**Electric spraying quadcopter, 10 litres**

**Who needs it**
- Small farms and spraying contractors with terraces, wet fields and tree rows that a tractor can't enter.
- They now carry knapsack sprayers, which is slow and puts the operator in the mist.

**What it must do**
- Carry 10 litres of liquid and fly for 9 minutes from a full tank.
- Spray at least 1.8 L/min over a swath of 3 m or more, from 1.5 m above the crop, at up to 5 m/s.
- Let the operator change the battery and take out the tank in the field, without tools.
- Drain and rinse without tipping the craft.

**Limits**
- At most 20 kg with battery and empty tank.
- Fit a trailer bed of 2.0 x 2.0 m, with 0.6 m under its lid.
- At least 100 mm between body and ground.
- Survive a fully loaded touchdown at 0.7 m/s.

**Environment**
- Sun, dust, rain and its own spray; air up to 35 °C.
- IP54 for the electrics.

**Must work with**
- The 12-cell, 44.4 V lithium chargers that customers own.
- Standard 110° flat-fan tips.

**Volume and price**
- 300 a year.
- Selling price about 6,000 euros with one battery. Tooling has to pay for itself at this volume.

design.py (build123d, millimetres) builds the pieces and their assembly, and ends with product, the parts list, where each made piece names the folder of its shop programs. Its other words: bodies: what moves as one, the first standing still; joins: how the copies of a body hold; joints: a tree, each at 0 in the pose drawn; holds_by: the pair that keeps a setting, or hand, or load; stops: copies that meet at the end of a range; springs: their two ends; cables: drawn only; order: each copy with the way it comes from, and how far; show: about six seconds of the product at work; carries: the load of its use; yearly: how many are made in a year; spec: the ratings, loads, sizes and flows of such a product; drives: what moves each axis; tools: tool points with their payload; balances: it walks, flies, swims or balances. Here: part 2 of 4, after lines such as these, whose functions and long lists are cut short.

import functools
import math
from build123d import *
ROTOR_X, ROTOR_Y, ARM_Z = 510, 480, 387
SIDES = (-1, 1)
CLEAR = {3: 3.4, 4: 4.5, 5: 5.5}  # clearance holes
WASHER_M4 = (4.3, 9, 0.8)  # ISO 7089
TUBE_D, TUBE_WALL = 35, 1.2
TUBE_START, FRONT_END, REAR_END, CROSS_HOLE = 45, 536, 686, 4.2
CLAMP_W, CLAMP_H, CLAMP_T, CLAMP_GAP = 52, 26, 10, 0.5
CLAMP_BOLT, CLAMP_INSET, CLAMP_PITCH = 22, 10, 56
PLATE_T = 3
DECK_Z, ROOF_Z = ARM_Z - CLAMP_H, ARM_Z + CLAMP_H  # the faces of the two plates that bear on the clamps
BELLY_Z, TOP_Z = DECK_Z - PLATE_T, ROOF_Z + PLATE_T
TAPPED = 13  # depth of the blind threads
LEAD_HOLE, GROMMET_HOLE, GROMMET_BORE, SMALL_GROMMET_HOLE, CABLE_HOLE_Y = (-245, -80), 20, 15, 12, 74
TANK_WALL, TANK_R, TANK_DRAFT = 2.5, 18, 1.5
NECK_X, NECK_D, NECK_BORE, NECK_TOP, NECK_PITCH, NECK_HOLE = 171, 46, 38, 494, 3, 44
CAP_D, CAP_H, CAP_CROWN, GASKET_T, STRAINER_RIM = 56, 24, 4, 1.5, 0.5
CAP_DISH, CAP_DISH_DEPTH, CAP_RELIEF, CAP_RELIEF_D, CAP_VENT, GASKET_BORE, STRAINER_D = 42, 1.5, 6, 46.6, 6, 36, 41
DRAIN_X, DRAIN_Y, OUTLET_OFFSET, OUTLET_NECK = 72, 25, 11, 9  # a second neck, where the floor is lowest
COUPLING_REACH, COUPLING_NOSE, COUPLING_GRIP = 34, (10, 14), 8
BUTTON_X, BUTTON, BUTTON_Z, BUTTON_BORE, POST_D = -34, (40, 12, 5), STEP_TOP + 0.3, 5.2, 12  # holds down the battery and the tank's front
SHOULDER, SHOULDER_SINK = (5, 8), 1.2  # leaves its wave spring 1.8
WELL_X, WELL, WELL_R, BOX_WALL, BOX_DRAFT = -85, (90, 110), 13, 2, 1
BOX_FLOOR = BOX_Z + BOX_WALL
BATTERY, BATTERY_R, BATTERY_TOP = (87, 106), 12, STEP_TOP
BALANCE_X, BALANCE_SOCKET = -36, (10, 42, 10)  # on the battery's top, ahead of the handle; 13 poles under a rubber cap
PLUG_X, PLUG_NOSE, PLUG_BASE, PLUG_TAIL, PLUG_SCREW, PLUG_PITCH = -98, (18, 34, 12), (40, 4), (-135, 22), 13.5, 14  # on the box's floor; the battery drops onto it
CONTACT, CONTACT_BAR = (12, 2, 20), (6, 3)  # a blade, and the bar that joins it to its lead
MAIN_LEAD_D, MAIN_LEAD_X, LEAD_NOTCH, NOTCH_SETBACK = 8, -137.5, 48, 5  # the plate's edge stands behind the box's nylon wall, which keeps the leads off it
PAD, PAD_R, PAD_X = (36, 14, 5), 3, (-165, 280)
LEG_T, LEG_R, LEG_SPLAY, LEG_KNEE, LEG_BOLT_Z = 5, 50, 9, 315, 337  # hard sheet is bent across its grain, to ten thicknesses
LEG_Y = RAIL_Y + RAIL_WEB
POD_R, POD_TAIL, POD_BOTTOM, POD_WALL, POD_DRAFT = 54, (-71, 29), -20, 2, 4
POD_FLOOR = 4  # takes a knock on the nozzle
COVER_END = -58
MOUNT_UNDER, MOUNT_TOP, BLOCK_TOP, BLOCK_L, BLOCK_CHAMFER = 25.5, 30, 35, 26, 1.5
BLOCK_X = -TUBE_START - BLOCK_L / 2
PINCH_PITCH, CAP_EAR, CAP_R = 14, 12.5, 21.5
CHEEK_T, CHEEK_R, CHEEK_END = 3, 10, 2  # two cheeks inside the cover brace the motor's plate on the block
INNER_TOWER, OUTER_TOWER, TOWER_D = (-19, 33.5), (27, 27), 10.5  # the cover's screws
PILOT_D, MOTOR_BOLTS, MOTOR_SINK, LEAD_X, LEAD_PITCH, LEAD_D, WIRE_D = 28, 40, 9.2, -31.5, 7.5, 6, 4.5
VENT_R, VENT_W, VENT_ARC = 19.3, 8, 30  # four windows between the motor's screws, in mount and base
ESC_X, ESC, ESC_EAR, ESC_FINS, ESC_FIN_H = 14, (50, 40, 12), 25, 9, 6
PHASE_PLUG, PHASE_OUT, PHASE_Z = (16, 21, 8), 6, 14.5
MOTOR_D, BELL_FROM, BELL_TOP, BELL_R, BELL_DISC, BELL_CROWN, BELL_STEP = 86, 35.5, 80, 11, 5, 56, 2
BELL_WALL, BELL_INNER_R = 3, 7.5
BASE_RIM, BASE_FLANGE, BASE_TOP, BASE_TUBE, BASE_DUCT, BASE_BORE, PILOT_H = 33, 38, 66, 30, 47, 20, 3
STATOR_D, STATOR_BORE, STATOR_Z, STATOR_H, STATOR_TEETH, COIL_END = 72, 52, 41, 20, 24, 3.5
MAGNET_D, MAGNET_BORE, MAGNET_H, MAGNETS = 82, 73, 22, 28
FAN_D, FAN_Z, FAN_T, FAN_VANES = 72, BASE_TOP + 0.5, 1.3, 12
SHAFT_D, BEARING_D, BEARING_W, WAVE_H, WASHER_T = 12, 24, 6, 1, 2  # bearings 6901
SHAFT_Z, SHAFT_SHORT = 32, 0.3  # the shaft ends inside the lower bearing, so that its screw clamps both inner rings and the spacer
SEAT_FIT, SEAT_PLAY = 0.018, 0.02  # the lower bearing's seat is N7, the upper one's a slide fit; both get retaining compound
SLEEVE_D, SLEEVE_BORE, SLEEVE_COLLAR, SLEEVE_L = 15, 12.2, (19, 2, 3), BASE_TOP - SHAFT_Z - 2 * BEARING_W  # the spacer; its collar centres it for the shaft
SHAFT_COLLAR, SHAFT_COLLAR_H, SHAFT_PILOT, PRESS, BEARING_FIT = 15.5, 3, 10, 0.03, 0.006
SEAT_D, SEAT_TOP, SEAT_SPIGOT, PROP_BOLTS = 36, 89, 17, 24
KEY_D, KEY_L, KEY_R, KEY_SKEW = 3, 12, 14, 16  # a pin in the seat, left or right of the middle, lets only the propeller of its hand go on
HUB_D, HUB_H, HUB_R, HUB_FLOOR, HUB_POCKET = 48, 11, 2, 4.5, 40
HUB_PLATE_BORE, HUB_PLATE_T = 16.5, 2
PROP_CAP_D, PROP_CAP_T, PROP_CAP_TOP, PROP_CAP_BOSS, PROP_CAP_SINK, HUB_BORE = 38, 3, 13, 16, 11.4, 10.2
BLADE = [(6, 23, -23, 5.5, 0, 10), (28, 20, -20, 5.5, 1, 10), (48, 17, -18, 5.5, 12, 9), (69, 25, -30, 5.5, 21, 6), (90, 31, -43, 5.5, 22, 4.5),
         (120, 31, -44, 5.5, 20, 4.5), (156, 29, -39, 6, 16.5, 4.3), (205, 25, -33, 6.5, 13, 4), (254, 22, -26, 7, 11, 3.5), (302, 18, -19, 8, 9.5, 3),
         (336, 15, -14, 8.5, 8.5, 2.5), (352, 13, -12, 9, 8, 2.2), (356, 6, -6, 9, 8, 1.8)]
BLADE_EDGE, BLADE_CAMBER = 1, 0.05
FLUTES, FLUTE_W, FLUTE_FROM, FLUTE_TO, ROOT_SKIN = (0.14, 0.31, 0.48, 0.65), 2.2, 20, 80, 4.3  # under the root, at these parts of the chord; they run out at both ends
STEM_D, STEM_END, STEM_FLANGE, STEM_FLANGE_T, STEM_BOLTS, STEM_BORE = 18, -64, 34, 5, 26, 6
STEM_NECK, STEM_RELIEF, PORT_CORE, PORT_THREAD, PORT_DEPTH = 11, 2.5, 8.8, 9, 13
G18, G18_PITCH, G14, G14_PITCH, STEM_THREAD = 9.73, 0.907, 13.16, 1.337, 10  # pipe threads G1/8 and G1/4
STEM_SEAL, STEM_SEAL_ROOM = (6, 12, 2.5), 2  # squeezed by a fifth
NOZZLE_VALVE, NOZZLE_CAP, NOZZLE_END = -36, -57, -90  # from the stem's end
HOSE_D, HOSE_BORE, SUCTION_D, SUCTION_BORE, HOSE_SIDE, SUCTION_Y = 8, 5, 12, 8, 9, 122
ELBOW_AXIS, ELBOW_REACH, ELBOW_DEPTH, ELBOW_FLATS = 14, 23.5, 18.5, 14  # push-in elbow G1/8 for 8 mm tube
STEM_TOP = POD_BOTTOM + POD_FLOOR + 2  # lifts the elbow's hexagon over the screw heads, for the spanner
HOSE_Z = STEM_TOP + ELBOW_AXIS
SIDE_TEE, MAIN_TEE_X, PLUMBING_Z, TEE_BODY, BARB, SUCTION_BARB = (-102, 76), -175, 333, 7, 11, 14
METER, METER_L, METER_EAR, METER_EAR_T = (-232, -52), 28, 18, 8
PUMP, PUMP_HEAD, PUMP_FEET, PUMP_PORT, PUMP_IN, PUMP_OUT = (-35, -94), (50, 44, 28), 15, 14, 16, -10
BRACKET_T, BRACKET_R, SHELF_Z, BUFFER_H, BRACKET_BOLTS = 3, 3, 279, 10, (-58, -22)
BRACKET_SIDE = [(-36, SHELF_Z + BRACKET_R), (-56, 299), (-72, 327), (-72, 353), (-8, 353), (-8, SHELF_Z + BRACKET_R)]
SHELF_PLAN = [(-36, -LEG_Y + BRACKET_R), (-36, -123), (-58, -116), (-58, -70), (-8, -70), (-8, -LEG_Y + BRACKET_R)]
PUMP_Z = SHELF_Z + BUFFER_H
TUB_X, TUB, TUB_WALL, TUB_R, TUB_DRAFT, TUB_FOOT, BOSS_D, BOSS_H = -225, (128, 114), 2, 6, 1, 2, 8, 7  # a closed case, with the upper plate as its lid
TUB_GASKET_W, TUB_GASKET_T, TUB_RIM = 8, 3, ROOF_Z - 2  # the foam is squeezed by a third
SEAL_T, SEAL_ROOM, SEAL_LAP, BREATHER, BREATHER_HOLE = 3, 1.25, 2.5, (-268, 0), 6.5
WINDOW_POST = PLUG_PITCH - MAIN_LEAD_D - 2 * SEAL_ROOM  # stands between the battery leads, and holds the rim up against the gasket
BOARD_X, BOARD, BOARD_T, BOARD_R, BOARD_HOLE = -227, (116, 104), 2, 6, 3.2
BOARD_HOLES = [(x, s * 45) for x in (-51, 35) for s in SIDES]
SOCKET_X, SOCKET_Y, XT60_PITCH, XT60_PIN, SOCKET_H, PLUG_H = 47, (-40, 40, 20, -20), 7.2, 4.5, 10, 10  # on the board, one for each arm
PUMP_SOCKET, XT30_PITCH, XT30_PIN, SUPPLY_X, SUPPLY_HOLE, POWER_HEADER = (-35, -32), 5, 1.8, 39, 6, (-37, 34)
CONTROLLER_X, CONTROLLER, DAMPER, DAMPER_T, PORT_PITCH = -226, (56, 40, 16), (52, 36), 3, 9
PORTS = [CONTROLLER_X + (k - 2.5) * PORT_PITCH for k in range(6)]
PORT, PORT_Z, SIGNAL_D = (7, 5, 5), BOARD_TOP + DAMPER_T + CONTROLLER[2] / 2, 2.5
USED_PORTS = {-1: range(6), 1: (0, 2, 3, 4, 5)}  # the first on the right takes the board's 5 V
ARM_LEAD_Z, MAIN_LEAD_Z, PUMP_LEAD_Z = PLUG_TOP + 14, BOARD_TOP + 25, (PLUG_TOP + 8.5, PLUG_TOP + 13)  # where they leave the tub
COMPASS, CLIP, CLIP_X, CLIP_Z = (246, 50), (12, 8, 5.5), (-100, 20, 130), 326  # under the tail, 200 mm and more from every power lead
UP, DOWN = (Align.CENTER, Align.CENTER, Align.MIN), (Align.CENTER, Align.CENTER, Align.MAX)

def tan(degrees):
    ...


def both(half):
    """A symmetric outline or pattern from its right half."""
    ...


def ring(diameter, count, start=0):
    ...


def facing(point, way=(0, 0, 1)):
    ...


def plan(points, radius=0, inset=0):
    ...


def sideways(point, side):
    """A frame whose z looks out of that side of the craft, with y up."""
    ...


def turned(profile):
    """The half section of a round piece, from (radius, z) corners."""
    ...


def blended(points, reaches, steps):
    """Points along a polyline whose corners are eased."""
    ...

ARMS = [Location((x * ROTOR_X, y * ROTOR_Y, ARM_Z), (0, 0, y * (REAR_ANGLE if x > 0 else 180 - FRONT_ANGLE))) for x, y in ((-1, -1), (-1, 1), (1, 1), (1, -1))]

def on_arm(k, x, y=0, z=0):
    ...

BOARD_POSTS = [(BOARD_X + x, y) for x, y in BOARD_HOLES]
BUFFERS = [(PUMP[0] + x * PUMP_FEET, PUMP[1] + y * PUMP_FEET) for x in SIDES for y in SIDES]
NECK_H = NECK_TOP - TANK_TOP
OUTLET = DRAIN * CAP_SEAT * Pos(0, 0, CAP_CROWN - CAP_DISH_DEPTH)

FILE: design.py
def pod_outline(inset):
    """A drop: round about the motor, with straight flanks to the tube."""
    r, (x, y) = POD_R - inset, (POD_TAIL[0], POD_TAIL[1] - inset)
    turn = math.atan2(y, x) - math.acos(r / math.hypot(x, y))
    touch = (r * math.cos(turn), r * math.sin(turn))
    with BuildSketch(mode=Mode.PRIVATE) as outline:
        with BuildLine():
            ThreePointArc((touch[0], -touch[1]), (r, 0), touch)
            Polyline(touch, (x, y), (x, -y), (touch[0], -touch[1]))
        make_face()
    return outline.face()


def block_outline():
    with BuildSketch(mode=Mode.PRIVATE) as outline:
        with Locations((BLOCK_X, 0)):
            RectangleRounded(BLOCK_L, CLAMP_W, 2)
    return outline.face()


def cheek_outline():
    """The block with its two cheeks, from below."""
    with BuildSketch(mode=Mode.PRIVATE) as outline:
        add(block_outline())
        with Locations((BLOCK_X, 0)):
            Rectangle(CHEEK_END - BLOCK_X, CLAMP_W, align=(Align.MIN, Align.CENTER))
        with Locations((-TUBE_START, 0)):
            RectangleRounded(2 * POD_R, CLAMP_W - 2 * CHEEK_T, CHEEK_R, align=(Align.MIN, Align.CENTER), mode=Mode.SUBTRACT)
    return outline.face()


def mount_outline():
    with BuildSketch(mode=Mode.PRIVATE) as outline:
        add(pod_outline(1))
        fillet(outline.vertices().group_by(Axis.X)[0], 2)
    return outline.face()


PINCH_SCREWS = [(BLOCK_X + a * PINCH_PITCH / 2, b * CLAMP_BOLT) for a in SIDES for b in SIDES]
TOWERS = both([INNER_TOWER, OUTER_TOWER])
ESC_SCREWS = both([(ESC_X, ESC_EAR)])


def lead_slot():
    with BuildSketch(mode=Mode.PRIVATE) as slot:
        with Locations((LEAD_X, 0)):
            SlotCenterToCenter(2 * LEAD_PITCH + 2, 10, rotation=90)  # lets the phase plug through
    return slot.face()


def vent_windows():
    with BuildSketch(mode=Mode.PRIVATE) as windows:
        with PolarLocations(0, 4):
            SlotArc(Edge.make_circle(VENT_R, start_angle=-VENT_ARC / 2, end_angle=VENT_ARC / 2), VENT_W)
    return windows.sketch


def make_motor_mount():
    with BuildPart() as mount:
        extrude(Pos(0, 0, CLAMP_GAP) * cheek_outline(), MOUNT_TOP - CLAMP_GAP, dir=(0, 0, 1))
        split(bisect_by=Plane((CHEEK_END, 0, MOUNT_UNDER), z_dir=(CLAMP_GAP - MOUNT_UNDER, 0, CHEEK_END + TUBE_START)))
        extrude(Pos(0, 0, MOUNT_UNDER) * mount_outline(), MOUNT_TOP - MOUNT_UNDER, dir=(0, 0, 1))
        extrude(Pos(0, 0, CLAMP_GAP) * block_outline(), BLOCK_TOP - CLAMP_GAP)
        chamfer(mount.faces().sort_by(Axis.Z)[-1].edges(), BLOCK_CHAMFER)
        Cylinder(TUBE_D / 2, 200, rotation=(0, 90, 0), mode=Mode.SUBTRACT)
        Hole(PILOT_D / 2)
        extrude(lead_slot(), BLOCK_TOP, dir=(0, 0, 1), mode=Mode.SUBTRACT)
        extrude(vent_windows(), BLOCK_TOP, dir=(0, 0, 1), mode=Mode.SUBTRACT)
        with Locations([facing((x, y, MOUNT_UNDER), (0, 0, -1)) for x, y in ring(MOTOR_BOLTS, 4, 45)]):
            CounterSinkHole(CLEAR[4] / 2, MOTOR_SINK / 2, 10, 90)
        with Locations(TOWERS + ESC_SCREWS):
            Hole(1.5)  # M3
        with Locations((BLOCK_X, 0)):
            Hole(2)  # M4, for the cross bolt
        with Locations([(x, y, CLAMP_GAP) for x, y in PINCH_SCREWS]):
            Cylinder(2, TAPPED + 1, align=UP, mode=Mode.SUBTRACT)  # M4
    return mount.part


def mount_cap_section():
    with BuildSketch(mode=Mode.PRIVATE) as section:
        Circle(CAP_R + 0.4)
        Rectangle(CLAMP_W, 2 * CAP_EAR)
        with Locations((0, -CLAMP_GAP)):
            Rectangle(CLAMP_W, CAP_R - CLAMP_GAP, align=(Align.CENTER, Align.MAX), mode=Mode.INTERSECT)
        Circle(TUBE_D / 2, mode=Mode.SUBTRACT)
    return section.face()


def make_mount_cap():
    with BuildPart() as cap:
        extrude(Plane.YZ * mount_cap_section(), BLOCK_L / 2, both=True)
        with Locations([(x - BLOCK_X, y) for x, y in PINCH_SCREWS] + [(0, 0)]):
            Hole(CLEAR[4] / 2)
    return cap.part


COVER_CUT = Plane((COVER_END, 0, MOUNT_UNDER), z_dir=(1, 0, tan(1)))


def pod_body(inset):
    """The cover's cup, which runs on past its open end."""
    height = MOUNT_UNDER - POD_BOTTOM - (POD_FLOOR if inset else 0)
    with BuildPart(mode=Mode.PRIVATE) as body:
        loft([Pos(0, 0, MOUNT_UNDER - down) * pod_outline(inset + down * tan(POD_DRAFT)) for down in (0, height)], ruled=True)
        fillet(body.faces().sort_by(Axis.Z)[0].edges().filter_by(lambda e: e.center().X > POD_TAIL[0] + 1), 6 - inset)
    return body.part


def pod_towers(inset):
    """Hollow posts that rise from the cover's floor to the mount."""
    height = MOUNT_UNDER - POD_BOTTOM - inset
    with BuildPart(mode=Mode.PRIVATE) as towers:
        with Locations([(x, y, POD_BOTTOM) for x, y in TOWERS]):
            Cone(TOWER_D / 2 - inset + height * tan(1), TOWER_D / 2 - inset, height, align=UP)
    return towers.part


def make_pod_cover():
    with BuildPart() as cover:
        add(pod_body(0))
        add(pod_body(POD_WALL), mode=Mode.SUBTRACT)
        add(pod_towers(0))
        fillet(cover.edges(Select.NEW).filter_by_position(Axis.Z, POD_BOTTOM + 1, 0), 0.6)
        add(pod_towers(POD_WALL), mode=Mode.SUBTRACT)
        with BuildSketch(Plane.XY.offset(POD_BOTTOM)):
            with Locations((-TUBE_START + 2, 0)):
                Rectangle(2 * BLOCK_L, CLAMP_W + 1, align=(Align.MAX, Align.CENTER))  # room for the clamp, which also drains the pod
            Circle(STEM_D / 2)
        extrude(amount=MOUNT_UNDER - POD_BOTTOM, taper=-1, mode=Mode.SUBTRACT)
        split(bisect_by=COVER_CUT)
        with Locations(TOWERS + ring(STEM_BOLTS, 3)):
            Hole(CLEAR[3] / 2)
    return cover.part


def make_drop_stem():
    top, under, end = STEM_TOP, POD_BOTTOM - STEM_FLANGE_T, STEM_END - STEM_THREAD
    with BuildPart() as stem:
        revolve(turned([(G18 / 2, top), (STEM_D / 2 - 0.4, top), (STEM_D / 2 - 0.1, top - 0.3), (STEM_D / 2 - 0.1, POD_BOTTOM), (STEM_FLANGE / 2, POD_BOTTOM), (STEM_FLANGE / 2, under),
                        (STEM_D / 2, under), (STEM_D / 2, STEM_END), (STEM_NECK / 2, STEM_END), (STEM_NECK / 2, STEM_END - STEM_RELIEF), (G14 / 2, STEM_END - STEM_RELIEF), (G14 / 2, end + 1), (G14 / 2 - 1, end),
                        (STEM_BORE / 2, end), (STEM_BORE / 2, top - PORT_DEPTH), (PORT_CORE / 2, top - PORT_DEPTH), (PORT_CORE / 2, top - PORT_THREAD), (G18 / 2, top - PORT_THREAD)]), Axis.Z)
        with Locations(ring(STEM_BOLTS, 3)):
            Hole(1.5)  # M3
    return stem.part


# ---------------------------------------------------------------- Motor and propeller
def make_motor_base(ducted=True):
    foot, hub = MOUNT_TOP - PILOT_H, STATOR_BORE / 2 - 0.02
    lower, upper = SHAFT_Z + BEARING_W, BASE_TOP - BEARING_W - WAVE_H
    tight, easy = (BEARING_D - SEAT_FIT) / 2, (BEARING_D + SEAT_PLAY) / 2
    with BuildPart() as base:
        revolve(turned([(tight + 0.4, foot), (PILOT_D / 2 - 0.45, foot), (PILOT_D / 2 - 0.05, foot + 0.4), (PILOT_D / 2 - 0.05, MOUNT_TOP), (MOTOR_D / 2, MOUNT_TOP), (MOTOR_D / 2, BASE_RIM),
                        (hub + 1.5, BASE_RIM), (hub + 1.5, STATOR_Z), (hub, STATOR_Z), (hub, BASE_TOP - 0.5), (hub - 0.5, BASE_TOP),
                        (easy + 0.4, BASE_TOP), (easy, BASE_TOP - 0.4), (easy, upper), (BASE_BORE / 2, upper), (BASE_BORE / 2, lower), (tight, lower), (tight, foot + 0.4)]), Axis.Z)
        if ducted:
            with BuildSketch(Plane.XY.offset(BASE_FLANGE)):  # the air's way up, between the bearings and the stator
                Circle(BASE_DUCT / 2)
                Circle(BASE_TUBE / 2, mode=Mode.SUBTRACT)
            extrude(amount=BASE_TOP, mode=Mode.SUBTRACT)
            extrude(vent_windows(), BASE_FLANGE, dir=(0, 0, 1), mode=Mode.SUBTRACT)
            with Locations(ring(MOTOR_BOLTS, 4, 45)):
                Hole(2)  # M4
            with Locations((LEAD_X, 0)), GridLocations(0, LEAD_PITCH, 1, 3):
                Hole(LEAD_D / 2)  # for the phase leads
    return base.part


def make_bearing_spacer():
    """Lies between the inner rings, so that the shaft is pressed in against a tool under the lower one and no force passes the balls."""
    d, low, width = SLEEVE_COLLAR
    r, bore = SLEEVE_D / 2, SLEEVE_BORE / 2
    with BuildPart() as spacer:
        revolve(turned([(bore, 0), (r, 0), (r, low), (d / 2, low), (d / 2, low + width), (r, low + width), (r, SLEEVE_L), (bore + 0.5, SLEEVE_L), (bore, SLEEVE_L - 0.5)]), Axis.Z)
    return spacer.part


def make_motor_fan():
    """Radial vanes on a shroud, for either sense of turning; their backs are bonded into the bell, which closes the fan."""
    r, under = MOTOR_D / 2 - BELL_WALL - 0.05, BELL_TOP - BELL_DISC
    with BuildPart() as fan:
        with BuildSketch(Plane.XY.offset(FAN_Z)):
            with PolarLocations(BASE_DUCT / 2 + 0.5, FAN_VANES):
                Rectangle(r - BASE_DUCT / 2 + 1, FAN_T, align=(Align.MIN, Align.CENTER))
        extrude(amount=under - FAN_Z, taper=1)
        with BuildPart(mode=Mode.INTERSECT) as room:
            Cylinder(r, under, align=UP)
            fillet(room.edges().sort_by(Axis.Z)[-1], BELL_INNER_R)
        with BuildSketch(Plane.XY.offset(FAN_Z)):
            Circle(FAN_D / 2)
            Circle(BASE_DUCT / 2, mode=Mode.SUBTRACT)
        extrude(amount=FAN_T)
    return fan.part

def make_motor_bell():
    r, seat, under = MOTOR_D / 2, STATOR_Z + (STATOR_H + MAGNET_H) / 2, BELL_TOP - BELL_DISC
    with BuildPart() as bell:
        with BuildSketch(Plane.XZ) as section:
            Polygon((r, BELL_FROM), (r, BELL_TOP - BELL_STEP), (BELL_CROWN / 2 + BELL_STEP, BELL_TOP - BELL_STEP), (BELL_CROWN / 2, BELL_TOP), (SEAT_SPIGOT / 2 + 0.4, BELL_TOP), (SEAT_SPIGOT / 2, BELL_TOP - 0.4), (SEAT_SPIGOT / 2, under),
                    (r - BELL_WALL, under), (r - BELL_WALL, seat), (MAGNET_D / 2 + 0.03, seat), (MAGNET_D / 2 + 0.03, BELL_FROM + 0.5), (MAGNET_D / 2 + 0.53, BELL_FROM), align=None)
            corners = section.vertices().filter_by(lambda v: v.X > r - 4 and v.Y > seat + 1).sort_by(Axis.X)
            fillet(corners[-1], BELL_R)
            fillet(section.vertices().sort_by_distance((r - BELL_WALL, under))[0], BELL_INNER_R)
        revolve(axis=Axis.Z)
        with Locations(ring(PROP_BOLTS, 4, 45)):
            Hole(1.5)  # M3
    return bell.part


def make_motor_shaft(stock=0):
    """Both seats are ground, that of the bearings to k5; stock is what turning leaves on them."""
    r, pilot, top, collar = (SHAFT_D + BEARING_FIT) / 2 + stock, (SHAFT_PILOT + PRESS) / 2 + stock, SEAT_TOP + HUB_FLOOR, BASE_TOP + SHAFT_COLLAR_H
    end = SHAFT_Z + SHAFT_SHORT
    with BuildPart() as shaft:
        revolve(turned([(2.5, end), (r - 0.5, end), (r, end + 0.5), (r, BASE_TOP), (SHAFT_COLLAR / 2, BASE_TOP), (SHAFT_COLLAR / 2, collar), (pilot, collar), (pilot, top - 0.5),
                        (pilot - 0.5, top), (2.5, top), (2.5, top - TAPPED), (0, top - TAPPED), (0, end + TAPPED), (2.5, end + TAPPED)]), Axis.Z)  # M5 in each end
    return shaft.part


def key_place(hand):
    return ring(2 * KEY_R, 1, 90 - hand * KEY_SKEW)[0]


def make_propeller_seat():
    r, spigot, bore, low = SEAT_D / 2, (SEAT_SPIGOT + PRESS) / 2, SHAFT_PILOT / 2, BASE_TOP + SHAFT_COLLAR_H
    with BuildPart() as seat:
        revolve(turned([(bore + 0.6, low), (spigot - 0.5, low), (spigot, low + 0.5), (spigot, BELL_TOP), (r, BELL_TOP), (r, SEAT_TOP - 0.5), (r - 0.5, SEAT_TOP), (bore, SEAT_TOP), (bore, low + 0.6)]), Axis.Z)
        with Locations([(x, y, SEAT_TOP) for x, y in ring(PROP_BOLTS, 4, 45)]):
            Hole(CLEAR[3] / 2)
        with Locations([(*key_place(hand), SEAT_TOP) for hand in SIDES]):
            Hole(KEY_D / 2)
    return seat.part


def make_hub_plate():
    """Spreads the four screws' force over the nylon hub."""
    with BuildPart() as plate:
        with BuildSketch():
            Circle(SEAT_D / 2)
            Circle(HUB_PLATE_BORE / 2, mode=Mode.SUBTRACT)
            with Locations(ring(PROP_BOLTS, 4, 45)):
                Circle(CLEAR[3] / 2, mode=Mode.SUBTRACT)
        extrude(amount=HUB_PLATE_T)
    return plate.part


def make_propeller_cap():
    r, low = PROP_CAP_D / 2, HUB_FLOOR - PROP_CAP_TOP
    with BuildPart() as cap:
        revolve(turned([(CLEAR[5] / 2, low), (PROP_CAP_BOSS / 2 - 0.5, low), (PROP_CAP_BOSS / 2, low + 0.5), (PROP_CAP_BOSS / 2, -PROP_CAP_T), (r, -PROP_CAP_T), (r, -0.8), (r - 0.8, 0),
                        (PROP_CAP_SINK / 2, 0), (CLEAR[5] / 2, (CLEAR[5] - PROP_CAP_SINK) / 2)]), Axis.Z)
    return cap.part


def blade_stations():
    spans = [blended([Vector(row[0], row[k], 0) for row in BLADE], [(0.5, 0.5)] * len(BLADE), (0.25, 0.75)) for k in range(1, 6)]
    return [(points[0].X, *(p.Y for p in points)) for points in zip(*spans)]


def blade_line(station, part, face, hand=1):
    """A point of a blade's section, part of the way from leading to trailing edge; face 1 is the back, -1 the underside, 0 the camber line."""
    r, lead, trail, height, twist, thick = station
    y, inside = lead + (trail - lead) * part, min(max(part, 0), 1)
    body = 2.6 * math.sqrt(inside) * (1 - inside) * (thick - BLADE_EDGE) + BLADE_EDGE
    camber = 4 * BLADE_CAMBER * (lead - trail) * inside * (1 - inside) * min(twist / 6, 1)
    return Vector(r, hand * y, height + y * tan(twist) + camber - 0.6 * BLADE_CAMBER * (lead - trail) * min(twist / 6, 1) + face * body / 2)


def root_flute(part, hand):
    """Narrow, round-bottomed and along the stress, so that it evens the wall and leaves no notch across the root."""
    stations = [s for s in blade_stations() if HUB_D / 2 < s[0] < FLUTE_TO]
    floors = [blade_line(s, part, 1, hand) - (0, 0, ROOT_SKIN) for s in stations[:-1]] + [blade_line(stations[-1], part, -1, hand) - (0, 0, 0.5)]
    _, y, z = floors[0]
    sections, r = [], FLUTE_W / 2
    for floor in [Vector(math.sqrt(reach ** 2 - y ** 2), y, height) for reach, height in ((FLUTE_FROM, -0.5), (HUB_D / 2, z))] + floors:
        a, b, c, d = (floor + (0, way * (r + down * tan(1.5)), -r - down) for way, down in ((-1, 8), (-1, 0), (1, 0), (1, 8)))
        sections.append(Wire([Edge.make_line(a, b), Edge.make_three_point_arc(b, floor, c), Edge.make_line(c, d), Edge.make_line(d, a)]))
    return Solid.make_loft(sections, ruled=True)


# Each propeller is balanced on its bore to 9 g mm (G6.3 for the rotor), by sanding the heavy blade's underside
def propeller(hand):
    sections = []
    for station in blade_stations():
        back, under = (Edge.make_spline([blade_line(station, (k / 8) ** 2, face, hand) for k in range(9)], parameters=list(range(9))) for face in (1, -1))
        sections.append(Wire([back, Edge.make_line(back @ 1, under @ 1), under, Edge.make_line(under @ 0, back @ 0)]))
    with BuildPart() as prop:
        with PolarLocations(0, 2):
            add(Solid.make_loft(sections))
        lean = HUB_H / 2 * tan(2)
        with BuildSketch(Plane.XZ) as hub:
            Polygon((0, 0), (HUB_D / 2 - lean, 0), (HUB_D / 2, HUB_H / 2), (HUB_D / 2 - lean, HUB_H), (0, HUB_H), align=None)
            fillet(hub.vertices().group_by(Axis.X)[1], HUB_R)
        revolve(axis=Axis.Z)
        with PolarLocations(0, 2):
            add([root_flute(part, hand) for part in FLUTES], mode=Mode.SUBTRACT)
        with Locations((0, 0, HUB_FLOOR)):
            Cone(HUB_POCKET / 2, HUB_POCKET / 2 + 2 * lean, HUB_H, align=UP, mode=Mode.SUBTRACT)
        Hole(HUB_BORE / 2)
        with Locations(ring(PROP_BOLTS, 4, 45) + [key_place(hand)]):
            Hole(CLEAR[3] / 2)
    return prop.part


def make_anticlockwise_propeller():
    return propeller(1)


def make_clockwise_propeller():
    return propeller(-1)


# ---------------------------------------------------------------- Pump bracket, board and its tub
def bracket_flats():
    """The side plate in (x, z), and the shelf in (x, y)."""
    flats = []
    for corners, d, holes in ((BRACKET_SIDE, CLEAR[4], [(x, LEG_BOLT_Z) for x in BRACKET_BOLTS]), (SHELF_PLAN, CLEAR[4], BUFFERS)):
        with BuildSketch(mode=Mode.PRIVATE) as flat:
            add(plan(corners))
            fillet(flat.vertices().filter_by(lambda v: abs(v.Y - corners[0][1]) > 1), 4)
            with Locations(holes):
                Circle(d / 2, mode=Mode.SUBTRACT)
        flats.append(flat.face())
    return flats


def make_pump_bracket():
    side, shelf = bracket_flats()
    a, b, bend_y = BRACKET_SIDE[0][0], BRACKET_SIDE[-1][0], SHELF_PLAN[0][1]
    with BuildPart() as bracket:
        extrude(Plane.XZ.offset(LEG_Y) * side, BRACKET_T, dir=(0, -1, 0))
        extrude(Pos(0, 0, SHELF_Z) * shelf, BRACKET_T, dir=(0, 0, -1))
        revolve(Plane.XZ.offset(-bend_y) * plan([(a, SHELF_Z), (b, SHELF_Z), (b, SHELF_Z - BRACKET_T), (a, SHELF_Z - BRACKET_T)]), Axis((0, bend_y, SHELF_Z + BRACKET_R), (-1, 0, 0)), 90)
    return bracket.part


def make_power_board():
    with BuildPart() as board:
        with BuildSketch():
            RectangleRounded(*BOARD, BOARD_R)
            with Locations(BOARD_HOLES):
                Circle(BOARD_HOLE / 2, mode=Mode.SUBTRACT)
            with Locations([(SOCKET_X, y) for y in SOCKET_Y]), GridLocations(0, XT60_PITCH, 1, 2):
                Circle(XT60_PIN / 2, mode=Mode.SUBTRACT)
            with Locations((SUPPLY_X, 0)), GridLocations(0, PLUG_PITCH, 1, 2):
                Circle(SUPPLY_HOLE / 2, mode=Mode.SUBTRACT)
            with Locations(PUMP_SOCKET), GridLocations(0, XT30_PITCH, 1, 2):
                Circle(XT30_PIN / 2, mode=Mode.SUBTRACT)
        extrude(amount=BOARD_T)
    return board.part


def tub_wall(way):
    """The outside of the tub's wall that looks that way, from its rim, with y up."""
    x, y = way
    return Plane((x * (TUB_X + TUB[0] / 2), y * TUB[1] / 2, TUB_RIM), x_dir=(-y, x, 0), z_dir=(x, y, -tan(TUB_DRAFT)))


# The leads that pass each wall: place along it, height, diameter
REAR_WALL, LEFT_WALL, RIGHT_WALL = (1, 0), (0, -1), (0, 1)
PASSING = {REAR_WALL: [(y + pole * XT60_PITCH / 2, ARM_LEAD_Z, WIRE_D) for y in SOCKET_Y for pole in SIDES] + [(pole * PLUG_PITCH / 2, MAIN_LEAD_Z, MAIN_LEAD_D) for pole in SIDES],
           LEFT_WALL: [(PORTS[k], PORT_Z, SIGNAL_D) for k in USED_PORTS[-1]] + [(BOARD_X + PUMP_SOCKET[0], z, SIGNAL_D) for z in PUMP_LEAD_Z],
           RIGHT_WALL: [(-PORTS[k], PORT_Z, SIGNAL_D) for k in USED_PORTS[1][1:]]}


def round_leads(wall, room):
    """A rounded frame that stands so far off all the leads of a wall."""
    left, right, low, high = (pick(lead[k] + way * (lead[2] / 2 + room) for lead in PASSING[wall]) for k in (0, 1) for way, pick in ((-1, min), (1, max)))
    return plan([(left, low - TUB_RIM), (right, low - TUB_RIM), (right, high - TUB_RIM), (left, high - TUB_RIM)], room + 1)


def tub_window(wall, length=2 * TUB_WALL):
    """Wide enough for the plugs; the long one in the rear wall is parted by a post."""
    with BuildPart(mode=Mode.PRIVATE) as window:
        extrude(Pos(Vector(wall) * -1.5 * TUB_WALL) * (tub_wall(wall) * round_leads(wall, SEAL_ROOM)), length, dir=(*wall, 0))
        if wall == REAR_WALL:
            with Locations(tub_wall(wall)):
                Box(WINDOW_POST, TUB_RIM - DECK_Z, 2 * TUB_WALL, align=(Align.CENTER, Align.MAX, Align.MAX), mode=Mode.SUBTRACT)
    return window.part


def tub_body(inset=0):
    with BuildPart(mode=Mode.PRIVATE) as body:
        with BuildSketch(Plane.XY.offset(TUB_RIM)):
            with Locations((TUB_X, 0)):
                RectangleRounded(TUB[0] - 2 * inset, TUB[1] - 2 * inset, TUB_R - inset)
        extrude(amount=TUB_RIM - DECK_Z - TUB_FOOT - inset, dir=(0, 0, -1), taper=TUB_DRAFT)
        fillet(body.faces().sort_by(Axis.Z)[0].edges(), 3 - inset)
    return body.part


def make_electronics_tub(hollow=True, windows=True):
    """Stands on four bosses, which also carry the board."""
    with BuildPart() as tub:
        add(tub_body())
        if hollow:
            add(tub_body(TUB_WALL), mode=Mode.SUBTRACT)
        with Locations([(x, y, DECK_Z) for x, y in BOARD_POSTS]):
            Cylinder(BOSS_D / 2, BOSS_H, align=UP)
            if hollow:
                Hole(CLEAR[3] / 2)
        with Locations((TUB_X, 0, DECK_Z)):
            Cylinder(2.5, TUB_FOOT, align=UP)  # takes the sprue
        if hollow and windows:
            add([tub_window(wall) for wall in PASSING], mode=Mode.SUBTRACT)
    return tub.part


def gasket_edges():
    """Length, width and corner radius of the gasket's outside and inside."""
    return [(TUB[0] + 2 * grow, TUB[1] + 2 * grow, max(TUB_R + grow, 2)) for grow in ((way * TUB_GASKET_W - TUB_WALL) / 2 for way in (1, -1))]


def make_tub_gasket():
    outside, inside = gasket_edges()
    with BuildPart() as gasket:
        with BuildSketch():
            RectangleRounded(*outside)
            RectangleRounded(*inside, mode=Mode.SUBTRACT)
        extrude(amount=TUB_GASKET_T)
    return gasket.part


def lead_seal(wall):
    """Closed-cell foam, stuck over a window. It is slit to each hole and hugs the leads; the slits close and are left out."""
    with BuildPart() as seal:
        with BuildSketch():
            add(round_leads(wall, SEAL_ROOM + SEAL_LAP))
            for along, z, d in PASSING[wall]:
                with Locations((along, z - TUB_RIM)):
                    Circle(d / 2, mode=Mode.SUBTRACT)
        extrude(amount=SEAL_T)
    return seal.part


def make_rear_seal():
    return lead_seal(REAR_WALL)


def make_left_seal():
    return lead_seal(LEFT_WALL)


def make_right_seal():
    return lead_seal(RIGHT_WALL)


def make_damping_pad():
    with BuildPart() as pad:
        with BuildSketch():
            RectangleRounded(*DAMPER, PAD_R)
        extrude(amount=DAMPER_T)
    return pad.part


# ---------------------------------------------------------------- Standard parts
def screw(head, d, length, key, key_top, key_depth):
    """A screw with a hexagon socket, from the outline of its head."""
    with BuildPart() as part:
        revolve(turned([(0, key_top), *head, (d / 2, 0.12 * d - length), (0.38 * d, -length), (0, -length)]), Axis.Z)
        with BuildSketch(Plane.XY.offset(key_top)):
            RegularPolygon(key / 2, 6, major_radius=False)
        extrude(amount=-key_depth, mode=Mode.SUBTRACT)
    return part.part


def make_cap_screw(d, length):
    """ISO 4762"""
    r, key = {3: (2.75, 2.5), 4: (3.5, 3)}[d]
    return screw([(0.9 * r, d), (r, 0.9 * d), (r, 0), (d / 2, 0)], d, length, key, d, 0.55 * d)


def make_button_screw(d, length):
    """ISO 7380"""
    r, h, key = 0.95 * d, 0.55 * d, {3: 2, 4: 2.5, 5: 3}[d]
    return screw([(0.42 * r, h), (0.72 * r, 0.72 * h), (0.91 * r, 0.4 * h), (r, 0.15 * h), (r, 0), (d / 2, 0)], d, length, key, h, 0.6 * h)


def make_countersunk_screw(d, length):
    """ISO 10642"""
    return screw([(1.12 * d, 0), (d / 2, -0.62 * d)], d, length, {4: 2.5, 5: 3}[d], 0, 0.44 * d)


def make_lock_nut(d):
    """ISO 10511"""
    flats, body, height = {3: (5.5, 2.4, 4), 4: (7, 3.2, 5), 5: (8, 4.7, 6.2)}[d]
    with BuildPart() as nut:
        with BuildSketch():
            RegularPolygon(flats / 2, 6, major_radius=False)
        extrude(amount=body)
        with Locations((0, 0, body)):
            Cone(0.47 * flats, 0.4 * flats, height - body, align=UP)
        Hole(d / 2)
    return nut.part


def sleeve(bore, outside, height):
    with BuildPart() as part:
        Cylinder(outside / 2, height, align=UP)
        Hole(bore / 2)
    return part.part


def make_belly_washer():
    return sleeve(*WASHER_M4)


def make_shaft_washer():
    return sleeve(5.5, 18, WASHER_T)


def make_bearing_inner_ring():
    return sleeve(SHAFT_D, 15.84, BEARING_W)


def make_bearing_outer_ring():
    with BuildPart() as race:
        add(sleeve(15.9, BEARING_D, BEARING_W))
        with Locations((0, 0, 0), (0, 0, BEARING_W)):
            Cylinder(10.08, 0.6, mode=Mode.SUBTRACT)  # the seals stand back
    return race.part


def make_wave_washer():
    sheet, rise = 0.3, (WAVE_H - 0.3) / 2
    rims = [Edge.make_spline([(x, y, rise + rise * math.cos(3 * math.atan2(y, x))) for x, y in ring(d, 36)], periodic=True) for d in (20.2, 23.6)]
    with BuildPart() as washer:
        extrude(Face.make_surface_from_curves(*rims), sheet, dir=(0, 0, 1))
    return washer.part


def make_lead_sleeve():
    return sleeve(WIRE_D + 0.1, LEAD_D + 0.2, 6)


def make_edge_guard():
    """Keeps leads and hose off a tube's sawn end."""
    r = TUBE_D / 2 - TUBE_WALL
    with BuildPart() as guard:
        revolve(turned([(r - 0.4, 1), (TUBE_D / 2 - 0.2, 1), (TUBE_D / 2 - 0.2, 0), (r + 0.25, 0), (r + 0.25, -4), (r - 0.3, -5), (r - 1, -5), (r - 1, 0.4)]), Axis.Z)
    return guard.part


def make_dowel(d, length):
    """ISO 2338"""
    with BuildPart() as pin:
        Cylinder(d / 2, length, align=UP)
        chamfer(pin.edges().filter_by(GeomType.CIRCLE), 0.1 * d)
    return pin.part


def make_shoulder_screw():
    """Thread M4 x 8; the shoulder's foot is at z = 0."""
    r, length = SHOULDER[0] / 2, SHOULDER[1]
    return screw([(4.1, length + 4), (4.5, length + 3.6), (4.5, length), (r, length), (r, 0), (1.5, 0), (1.5, -2), (2, -2)], 4, 8, 2.5, length + 4, 2)


def make_button_spring():
    """Three turns of flat wire with two and a half waves each, so that crest meets crest."""
    sheet, pitch = 0.25, (SHOULDER[1] - SHOULDER_SINK - BUTTON[2]) / 4
    rise, turns = (pitch - sheet) / 2, [k / 20 for k in range(61)]
    rims = [Edge.make_spline([Vector(d / 2, 0, (pitch + 0.01) * n + rise * (1 - math.cos(5 * math.pi * n))).rotate(Axis.Z, 360 * n) for n in turns]) for d in (5.6, 8)]
    with BuildPart() as spring:
        extrude(Face.make_surface_from_curves(*rims), sheet, dir=(0, 0, 1))
    return spring.part


def make_breather():
    """Its membrane passes air, for the barometers, and no water."""
    r = BREATHER_HOLE / 2 - 0.05
    with BuildPart() as vent:
        revolve(turned([(0, 3), (5, 3), (6, 2), (6, 0), (r, 0), (r, -PLATE_T), (r + 0.5, -PLATE_T), (r - 0.5, -PLATE_T - 3), (2, -PLATE_T - 3), (2, 2.6), (0, 2.6)]), Axis.Z)
    return vent.part


def make_cable_clip():
    with BuildPart() as clip:
        Box(*CLIP, align=UP)
        with Locations((0, 0, CLIP[2] / 2)):
            Cylinder(SIGNAL_D / 2 + 0.1, CLIP[0], rotation=(0, 90, 0), mode=Mode.SUBTRACT)
            Box(CLIP[0], SIGNAL_D - 0.7, CLIP[2], align=UP, mode=Mode.SUBTRACT)
    return clip.part


def make_grommet(hole, bore, panel):
    """Pushed in from the flange's side until its cone has passed the panel."""
    r, barb = hole / 2, hole / 2 + 0.7
    with BuildPart() as grommet:
        revolve(turned([(bore / 2, 2), (r + 2.5, 2), (r + 2.5, 0), (r, 0), (r, -panel), (barb, -panel), (r - 0.5, -panel - 3), (bore / 2, -panel - 3)]), Axis.Z)
    return grommet.part


def make_buffer_plate():
    with BuildPart() as plate:
        Cylinder(4.7, 1, align=UP)
        Cylinder(2, 10, align=DOWN)
    return plate.part


def make_buffer_rubber():
    with BuildPart() as rubber:
        Cylinder(5, BUFFER_H - 2, align=UP)
    return rubber.part


# ---------------------------------------------------------------- Bought units: drive and electrics
def make_stator():
    with BuildPart() as stator:
        with BuildSketch():
            Circle(STATOR_BORE / 2 + 2.3)
            with PolarLocations(-LEAD_X, STATOR_TEETH):
                Rectangle(7.4, 2.6)
            with PolarLocations(STATOR_D / 2 - 0.9, STATOR_TEETH):
                Rectangle(1.4, 7)
            Circle(STATOR_BORE / 2, mode=Mode.SUBTRACT)
        extrude(amount=STATOR_H)
    return stator.part


def make_winding():
    with BuildPart() as winding:
        with BuildSketch(Plane.XY.offset(-COIL_END)):
            with PolarLocations(-LEAD_X, STATOR_TEETH):
                Trapezoid(7.7, 5.6, 83, rotation=90)  # the air passes in the 1.2 between two coils
        extrude(amount=STATOR_H + 2 * COIL_END)
        with Locations((0, 0, -COIL_END)):
            add(sleeve(60, 66, 1.5))  # the joined ends of the three phases
        add(make_stator(), mode=Mode.SUBTRACT)
    return winding.part


def make_magnet_ring():
    with BuildPart() as magnets:
        with BuildSketch():
            Circle(MAGNET_D / 2)
            Circle(MAGNET_BORE / 2 + 2.4, mode=Mode.SUBTRACT)
            with PolarLocations(MAGNET_BORE / 2 + 1.5, MAGNETS):
                Rectangle(3, 6.8)
        extrude(amount=MAGNET_H)
    return magnets.part


def make_motor_controller():
    with BuildPart() as esc:
        with Locations((0, 0, -ESC_FIN_H)):
            Box(*ESC, align=DOWN)
        fillet(esc.edges().filter_by(Axis.Z), 2)
        with GridLocations(0, (ESC[1] - 1.2) / (ESC_FINS - 1), 1, ESC_FINS):
            Box(ESC[0] - 4, 1.2, ESC_FIN_H, align=DOWN)
        with Locations((-ESC[0] / 2 - PHASE_OUT, 0, PHASE_Z - MOUNT_UNDER)):
            add(make_phase_plug(0), mode=Mode.SUBTRACT)
        with BuildSketch():
            SlotCenterToCenter(2 * ESC_EAR, 8, rotation=90)
            with GridLocations(0, 2 * ESC_EAR, 1, 2):
                Circle(CLEAR[3] / 2, mode=Mode.SUBTRACT)
        extrude(amount=-2)
    return esc.part


def make_phase_plug(grip=PRESS):
    """Three poles, keyed by two bevels; x = 0 is where the leads leave it."""
    length, width, height = PHASE_PLUG
    with BuildPart() as plug:
        Box(length, width, height + grip, align=(Align.MIN, Align.CENTER, Align.CENTER))
        chamfer(plug.edges().filter_by(Axis.X).group_by(Axis.Y)[0], 1.5)
    return plug.part


def make_flight_controller():
    with BuildPart() as case:
        Box(*CONTROLLER, align=UP)
        chamfer(case.faces().sort_by(Axis.Z)[-1].edges(), 1.5)
        with Locations([sideways((x - CONTROLLER_X, side * CONTROLLER[1] / 2, CONTROLLER[2] / 2), side) for x in PORTS for side in SIDES]):
            Box(*PORT, align=DOWN, mode=Mode.SUBTRACT)  # keyed sockets
    return case.part


def make_signal_plug():
    with BuildPart() as plug:
        Box(PORT[0], PORT[1] + PRESS, 2 * PORT[2])
    return plug.part


def power_shell(pitch, inset):
    """The keyed outline of an XT connector, its pins along y."""
    w, h, key = 1.13 * pitch / 2 - inset, 1.09 * pitch - inset, 0.3 * pitch
    return plan([(-w, -h), (w, -h), (w, h - key), (w - key, h), (key - w, h), (-w, h - key)])


def make_power_socket(pitch):
    with BuildPart() as socket:
        extrude(power_shell(pitch, 0), SOCKET_H)
        extrude(Pos(0, 0, 3) * power_shell(pitch, 0.8), SOCKET_H, mode=Mode.SUBTRACT)
    return socket.part


def make_power_plug(pitch):
    with BuildPart() as plug:
        extrude(power_shell(pitch, 0), PLUG_H)
        extrude(power_shell(pitch, 0.8 - PRESS), 3 - SOCKET_H)
    return plug.part


def make_satellite_receiver():
    with BuildPart() as puck:
        Cylinder(25, 14, align=UP)
        fillet(puck.faces().sort_by(Axis.Z)[-1].edges(), 3)
    return puck.part


def make_module(length, width, height):
    with BuildPart() as case:
        Box(length, width, height, align=UP)
        fillet(case.edges().filter_by(Axis.Z), 3)
    return case.part


def make_battery():
    """z = 0 is its top. It stands on a foam pad, which it squeezes by a third."""
    floor, socket = BOX_FLOOR - BATTERY_TOP, PLUG_X - WELL_X
    with BuildPart() as pack:
        with BuildSketch():
            RectangleRounded(*BATTERY, BATTERY_R)
        extrude(amount=floor + DAMPER_T - 1)
        fillet(pack.faces().sort_by(Axis.Z)[0].edges(), 5)
        with Locations((0, 0, floor)):
            Box(BATTERY[0], PLUG_BASE[0] + 2, PLUG_BASE[1] + 1, align=(Align.MAX, Align.CENTER, Align.MIN), mode=Mode.SUBTRACT)
        with Locations((socket, 0, floor)):
            Box(PLUG_NOSE[0] - PRESS, PLUG_NOSE[1] - PRESS, PLUG_NOSE[2] + 0.5, align=UP, mode=Mode.SUBTRACT)
            with GridLocations(0, PLUG_PITCH, 1, 2):
                Box(CONTACT[0] + 1, CONTACT[1] - PRESS, CONTACT[2] + 1, align=UP, mode=Mode.SUBTRACT)
        with Locations((BALANCE_X, 0, 0)):
            Box(*BALANCE_SOCKET, align=UP)
        with BuildSketch(Plane.YZ.offset(-14)):  # the handle
            RectangleRounded(BATTERY[1] - 8, 44, 8)
            RectangleRounded(BATTERY[1] - 22, 32, 4, mode=Mode.SUBTRACT)
        extrude(amount=14)
    return pack.part


def make_plug_contact():
    tail, (width, thick) = PLUG_TAIL[0] - PLUG_X, CONTACT_BAR
    with BuildPart() as contact:
        with Locations((0, 0, 0.5)):
            Box(*CONTACT, align=UP)
            Box(-tail, width, thick, align=(Align.MAX, Align.CENTER, Align.MIN))
            with Locations((tail + 1, 0)):
                Box(thick, width, PLUG_TAIL[1] - 0.5, align=UP)
    return contact.part


def make_battery_plug():
    """A nose that leads the battery onto the blades, and a tail in which the leads are potted; z = 0 is its foot."""
    tail, height = PLUG_TAIL[0] - PLUG_X, PLUG_TAIL[1]
    with BuildPart() as plug:
        Box(*PLUG_NOSE, align=UP)
        chamfer(plug.faces().sort_by(Axis.Z)[-1].edges(), 1.5)
        with Locations((tail - 5, 0)):
            Box(PLUG_NOSE[0] / 2 + 7 - tail, *PLUG_BASE, align=(Align.MIN, Align.CENTER, Align.MIN))
        with Locations((tail, 0)):
            Box(10, 2 * PLUG_PITCH, height, align=UP)
        chamfer(plug.edges().filter_by(Axis.Y).group_by(Axis.Z)[0].sort_by(Axis.X)[0], 3)
        with GridLocations(0, 2 * PLUG_SCREW, 1, 2):
            Cylinder(1.5, 8, align=UP, mode=Mode.SUBTRACT)
        with GridLocations(0, PLUG_PITCH, 1, 2):
            add(make_plug_contact(), mode=Mode.SUBTRACT)
    return plug.part


# ---------------------------------------------------------------- Bought units: the liquid's path
TEE_PORTS = [Plane(Vector(way) * TEE_BODY, x_dir=(0, 1, 0), z_dir=way).location for way in ((-1, 0, 0), (1, 0, 0), (0, 0, -1))]
METER_PORTS = [facing((0, side * METER_L / 2, 0), (0, side, 0)) for side in SIDES]
PUMP_INLET = facing((PUMP_IN, PUMP_HEAD[1] / 2, PUMP_PORT), (0, 1, 0))
PUMP_OUTLET = facing((-PUMP_HEAD[0] / 2, PUMP_OUT, PUMP_PORT), (-1, 0, 0))
OUTLET_PORT, COUPLING_PORT = facing((COUPLING_REACH, 0, OUTLET_OFFSET), (1, 0, 0)), Pos(0, 0, COUPLING_GRIP)


def barb(bore, length=BARB):
    """A hose tail along z, with a ridge ahead of its clamp; its passage is cut by its owner."""
    r = bore / 2
    with BuildPart(mode=Mode.PRIVATE) as tail:
        revolve(turned([(0, 0), (r + 0.1, 0), (r + 0.1, length - 3.5), (r + 0.4, length - 3.5), (r - 0.15, length), (0, length)]), Axis.Z)
    return tail.part


def make_ear_clamp(hose_d):
    """As crimped, a little into its hose; z = 0 is the hose's end."""
    with BuildPart() as clamp:
        with BuildSketch(Plane.XY.offset(1.5)):
            Circle(hose_d / 2 + 0.3)
            with Locations((hose_d / 2 + 0.8, 0)):
                RectangleRounded(3, 3.6, 0.8)
                Rectangle(1, 2.6, align=(Align.MIN, Align.CENTER), mode=Mode.SUBTRACT)
            Circle(hose_d / 2 - 0.2, mode=Mode.SUBTRACT)
        extrude(amount=5)
    return clamp.part


def make_tee():
    tail = barb(HOSE_BORE)
    with BuildPart() as tee:
        with Locations(TEE_PORTS):
            Cylinder(4.5, TEE_BODY, align=DOWN)
            add(tail)
        Box(9.4, 9.4, 9.4)
        Cylinder(1.9, 50, rotation=(0, 90, 0), mode=Mode.SUBTRACT)
        Cylinder(1.85, 25, align=DOWN, mode=Mode.SUBTRACT)
    return tee.part


def make_flow_meter():
    tail, high = barb(HOSE_BORE), BELLY_Z - PLUMBING_Z
    with BuildPart() as meter:
        with Locations((0, 0, high)):
            Box(METER_L, METER_L, high + 12, align=DOWN)
        fillet(meter.edges().filter_by(Axis.Z), 4)
        with BuildSketch(Plane.XY.offset(high)):
            SlotCenterToCenter(2 * METER_EAR, 8)
            with GridLocations(2 * METER_EAR, 0, 2, 1):
                Circle(1.5, mode=Mode.SUBTRACT)
        extrude(amount=-METER_EAR_T)
        with Locations(METER_PORTS):
            add(tail)
        Cylinder(1.9, 80, rotation=(90, 0, 0), mode=Mode.SUBTRACT)
    return meter.part


def make_pump():
    tails = barb(SUCTION_BORE, SUCTION_BARB), barb(HOSE_BORE)
    with BuildPart() as pump:
        Box(*PUMP_HEAD, align=UP)
        fillet(pump.edges().filter_by(Axis.Z), 2.5)
        with Locations((0, 0, PUMP_HEAD[2])):
            Cylinder(17, 20, align=UP)  # the stator
            Cylinder(3.03, 20, align=UP, mode=Mode.SUBTRACT)
        for port, tail, bore, depth in zip((PUMP_INLET, PUMP_OUTLET), tails, (6, 3.8), (24, 20)):
            with Locations(port):
                add(tail)
                Cylinder(bore / 2, 2 * depth, mode=Mode.SUBTRACT)
        with Locations((0, 0, PUMP_PORT)):
            Cylinder(17, 7, mode=Mode.SUBTRACT)  # the valve chamber
        with GridLocations(2 * PUMP_FEET, 2 * PUMP_FEET, 2, 2):
            Cylinder(2, 10.5, align=UP, mode=Mode.SUBTRACT)
    return pump.part


def make_pump_rotor():
    with BuildPart() as rotor:
        revolve(turned([(0, 2), (3, 2), (3, 20.1), (6, 20.1), (6, 23), (17.5, 23), (17.5, 2), (20, 2), (20, 24), (18, 26), (0, 26)]), Axis.Z)
    return rotor.part

def make_outlet_elbow():
    """Its shank squeezes the seal, and its ridge catches behind it. The valves of both coupling halves are drawn open."""
    r, behind = GROMMET_BORE / 2 + 0.45, -TANK_WALL - 3
    with BuildPart() as outlet:
        revolve(turned([(0, OUTLET_OFFSET + 7), (7, OUTLET_OFFSET + 7), (7, 4), (10, 4), (10, 2), (r, 2), (r, behind), (r + 0.4, behind), (7, -OUTLET_NECK), (0, -OUTLET_NECK)]), Axis.Z)
        with Locations((COUPLING_REACH - 5, 8, OUTLET_OFFSET)):
            Box(8, 6, 10)  # the thumb latch
        with Locations(OUTLET_PORT):
            Cylinder(6, COUPLING_REACH, align=DOWN)
            Cylinder(8, COUPLING_REACH - 14, align=DOWN)
            Cylinder(3, COUPLING_REACH, align=DOWN, mode=Mode.SUBTRACT)
            Cylinder(COUPLING_NOSE[0] / 2, COUPLING_NOSE[1], align=DOWN, mode=Mode.SUBTRACT)
        with Locations((0, 0, OUTLET_OFFSET + 3.5)):
            Cylinder(3.1, 50, align=DOWN, mode=Mode.SUBTRACT)
    return outlet.part


def make_hose_coupling():
    tail, r, length = barb(SUCTION_BORE, SUCTION_BARB), (COUPLING_NOSE[0] + PRESS) / 2, COUPLING_NOSE[1]
    with BuildPart() as insert:
        revolve(turned([(0, -length), (r - 0.8, -length), (r, 0.8 - length), (r, 0), (7, 0), (7, COUPLING_GRIP), (0, COUPLING_GRIP)]), Axis.Z)
        with Locations(COUPLING_PORT):
            add(tail)
        Hole(3)
    return insert.part


def make_filler_neck():
    """The basket's rim lies sunk in it, so that the gasket seals on the land outside."""
    r, pilot, seat, top = NECK_D / 2, NECK_HOLE / 2 - 0.1, STRAINER_D / 2 + 0.15, NECK_H
    with BuildPart() as neck:
        revolve(turned([(NECK_BORE / 2, -TANK_WALL), (pilot, -TANK_WALL), (pilot, 0), (r + 3, 0), (r + 3, 2.5), (r, 2.5), (r, top), (seat, top), (seat, top - STRAINER_RIM),
                        (NECK_BORE / 2, top - STRAINER_RIM)]), Axis.Z)
    return neck.part


def make_filler_strainer():
    r = NECK_BORE / 2
    with BuildPart() as basket:
        revolve(turned([(r - 1, STRAINER_RIM), (STRAINER_D / 2, STRAINER_RIM), (STRAINER_D / 2, 0), (r - 0.4, 0), (r - 4, -55), (0, -55), (0, -54.4), (r - 4.6, -54.4)]), Axis.Z)
        with GridLocations(6, 6, 3, 3):
            Hole(2)
    return basket.part


def make_vent_valve():
    """Lets air in and no liquid out; drawn open."""
    r, top = CAP_VENT / 2, CAP_CROWN - CAP_DISH_DEPTH
    with BuildPart() as valve:
        revolve(turned([(1.5, top + 1), (r + 1.5, top + 1), (r + 1.5, top), (r + 0.25, top), (r + 0.25, 0), (r + 0.8, 0), (r - 0.5, -2), (1.5, -8), (0.8, -8)]), Axis.Z)
    return valve.part


def make_hose_elbow():
    """Seals on the stem's face by the captive ring under its hexagon."""
    with BuildPart() as elbow:
        Cylinder(G18 / 2, 6, align=DOWN)
        with BuildSketch():
            RegularPolygon(ELBOW_FLATS / 2, 6, major_radius=False)
        extrude(amount=5)
        with Locations((0, 0, 5)):
            Cylinder(ELBOW_FLATS / 2 - 0.2, ELBOW_AXIS + 2, align=UP)
        with Locations(facing((0, 0, ELBOW_AXIS), (1, 0, 0))):
            Cylinder(6.5, ELBOW_REACH, align=UP)
            Cylinder(2.7, ELBOW_REACH, align=UP, mode=Mode.SUBTRACT)
            with Locations((0, 0, ELBOW_REACH)):
                Cylinder(HOSE_D / 2 - 0.1, ELBOW_DEPTH, align=DOWN, mode=Mode.SUBTRACT)
        with Locations((0, 0, ELBOW_AXIS + 3)):
            Cylinder(2.8, 40, align=DOWN, mode=Mode.SUBTRACT)
    return elbow.part


def make_stem_seal():
    return sleeve(*STEM_SEAL)


def make_nozzle_body():
    with BuildPart() as body:
        revolve(turned([(G14 / 2, 0), (13.5, 0), (13.5, -3), (10, -4), (10, -13), (13.5, -14), (13.5, -17), (10, -18), (12.5, -24), (12.5, -47), (13.5, -50), (13.5, NOZZLE_CAP),
                        (9.5, NOZZLE_CAP), (9.5, NOZZLE_CAP - 12), (2.5, NOZZLE_CAP - 12), (2.5, -STEM_THREAD - STEM_SEAL_ROOM), (G14 / 2, -STEM_THREAD - STEM_SEAL_ROOM)]), Axis.Z)
        with Locations(facing((-5, 0, NOZZLE_VALVE), (-1, 0, 0))):
            Cylinder(11.5, 25, align=UP)  # the anti-drip valve's boss
    return body.part


def make_valve_cap():
    with BuildPart() as cap:
        revolve(turned([(11.5, 14), (17, 14), (18.5, 16), (18.5, 30), (15, 34), (10, 34), (10, 40), (8, 42), (0, 42), (0, 30), (11.5, 30)]), Axis.Z)
        with Locations((0, 0, 22)), PolarLocations(20, 8):
            Cylinder(3, 20, mode=Mode.SUBTRACT)  # finger grips
    return cap.part


def make_nozzle_cap():
    length = NOZZLE_END - NOZZLE_CAP
    with BuildPart() as cap:
        revolve(turned([(9.5, 0), (13.5, 0), (15, -3), (15, -12), (11.5, length), (6, length), (6, -16), (9.5, -16)]), Axis.Z)
        extrude(Plane.XZ * plan([(12, 0), (18, 0), (18, -10), (12, length + 2), (10, length + 2)]), 2, both=True)  # wings
        extrude(Plane.XZ * plan([(-12, 0), (-18, 0), (-18, -10), (-12, length + 2), (-10, length + 2)]), 2, both=True)
        extrude(Plane.XZ * plan([(-9, length - 1), (9, length - 1), (0, length + 9)]), 20, both=True, mode=Mode.SUBTRACT)  # lets the fan out
    return cap.part


def make_nozzle_tip():
    with BuildPart() as tip:
        revolve(turned([(2.5, -12), (9.5, -12), (9.5, -16), (6, -16), (6, -23), (3, -26), (0.5, -26), (0.5, -24), (2.5, -22)]), Axis.Z)
    return tip.part


def hose(corners, outside=HOSE_D, bore=HOSE_BORE):
    with BuildPart() as part:
        with BuildLine() as path:
            FilletPolyline(*corners, radius=3 * outside)
        with BuildSketch(Plane(corners[0], z_dir=Vector(corners[1]) - Vector(corners[0]))):
            Circle(outside / 2)
            Circle(bore / 2, mode=Mode.SUBTRACT)
        sweep(path=path.line)
    return part.part


def crossing(k, y, z, axis, value):
    """Where the line along arm k, y aside and z above its axis, has that x (axis 0) or y (axis 1)."""
    a, b = on_arm(k, 0, y, z), on_arm(k, -100, y, z)
    return a + (b - a) * ((value - tuple(a)[axis]) / tuple(b - a)[axis])


HOSE_KINK = -TUBE_START - BLOCK_L / 2
ELBOW_SWIVEL = math.degrees(math.atan2(HOSE_SIDE, -HOSE_KINK))


def arm_hose(k, way):
    """From the elbow in the pod, past the cross bolts, to the side tee; it is flat, so it serves either side."""
    root = crossing(k, -HOSE_SIDE, 0, 1, SIDE_TEE[1]), Vector(SIDE_TEE[0] + way * TEE_BODY, SIDE_TEE[1], ARM_Z)
    kink = Vector(HOSE_KINK, -HOSE_SIDE)
    return hose([kink.normalized() * (ELBOW_REACH - ELBOW_DEPTH), kink, *((ARMS[k].inverse() * Pos(p)).position for p in root)])


def make_front_hose():
    return arm_hose(1, -1)


def make_rear_hose():
    return arm_hose(2, 1)


def make_feed_hose(side):
    x, y = SIDE_TEE[0], side * SIDE_TEE[1]
    return hose([(x, y, ARM_Z + HOSE_Z - TEE_BODY), (x, y, PLUMBING_Z), (MAIN_TEE_X, y, PLUMBING_Z), (MAIN_TEE_X, side * TEE_BODY, PLUMBING_Z)])


def make_meter_hose():
    return hose([(METER[0], METER[1] + METER_L / 2, PLUMBING_Z), (METER[0], 0, PLUMBING_Z), (MAIN_TEE_X - TEE_BODY, 0, PLUMBING_Z)])


def make_pressure_hose():
    x, y, z = (Pos(*PUMP, PUMP_Z) * PUMP_OUTLET).position
    return hose([(x, y, z), (x - 30, y, z), (x - 70, y, PLUMBING_Z), (METER[0], y, PLUMBING_Z), (METER[0], METER[1] - METER_L / 2, PLUMBING_Z)])


def make_suction_hose():
    start, inlet = (OUTLET * OUTLET_PORT * COUPLING_PORT).position, (Pos(*PUMP, PUMP_Z) * PUMP_INLET).position
    return hose([start, (start.X, SUCTION_Y, start.Z), (inlet.X, SUCTION_Y, inlet.Z), inlet], SUCTION_D, SUCTION_BORE)


# ---------------------------------------------------------------- Leads
def lead(d, finish, corners):
    """A cable of the frame along corners that are bent to a little over three diameters."""
    p = [Vector(c) for c in corners]
    ways = [(b - a).normalized() for a, b in zip(p, p[1:])]
    spots = [(p[0], ways[0])]
    for corner, a, b in zip(p[1:], ways, ways[1:]):
        reach = 3.1 * d * tan(a.get_angle(b) / 2)
        spots += [(corner - a * reach, a), (corner + b * reach, b)]
    spots.append((p[-1], ways[-1]))
    return {"d": d, "finish": finish, "through": [["frame", [round(v, 2) for v in point], [round(v, 3) for v in way]] for point, way in spots]}


def port(k, side):
    return PORTS[k], side * (CONTROLLER[1] / 2 + PORT[2]), PORT_Z
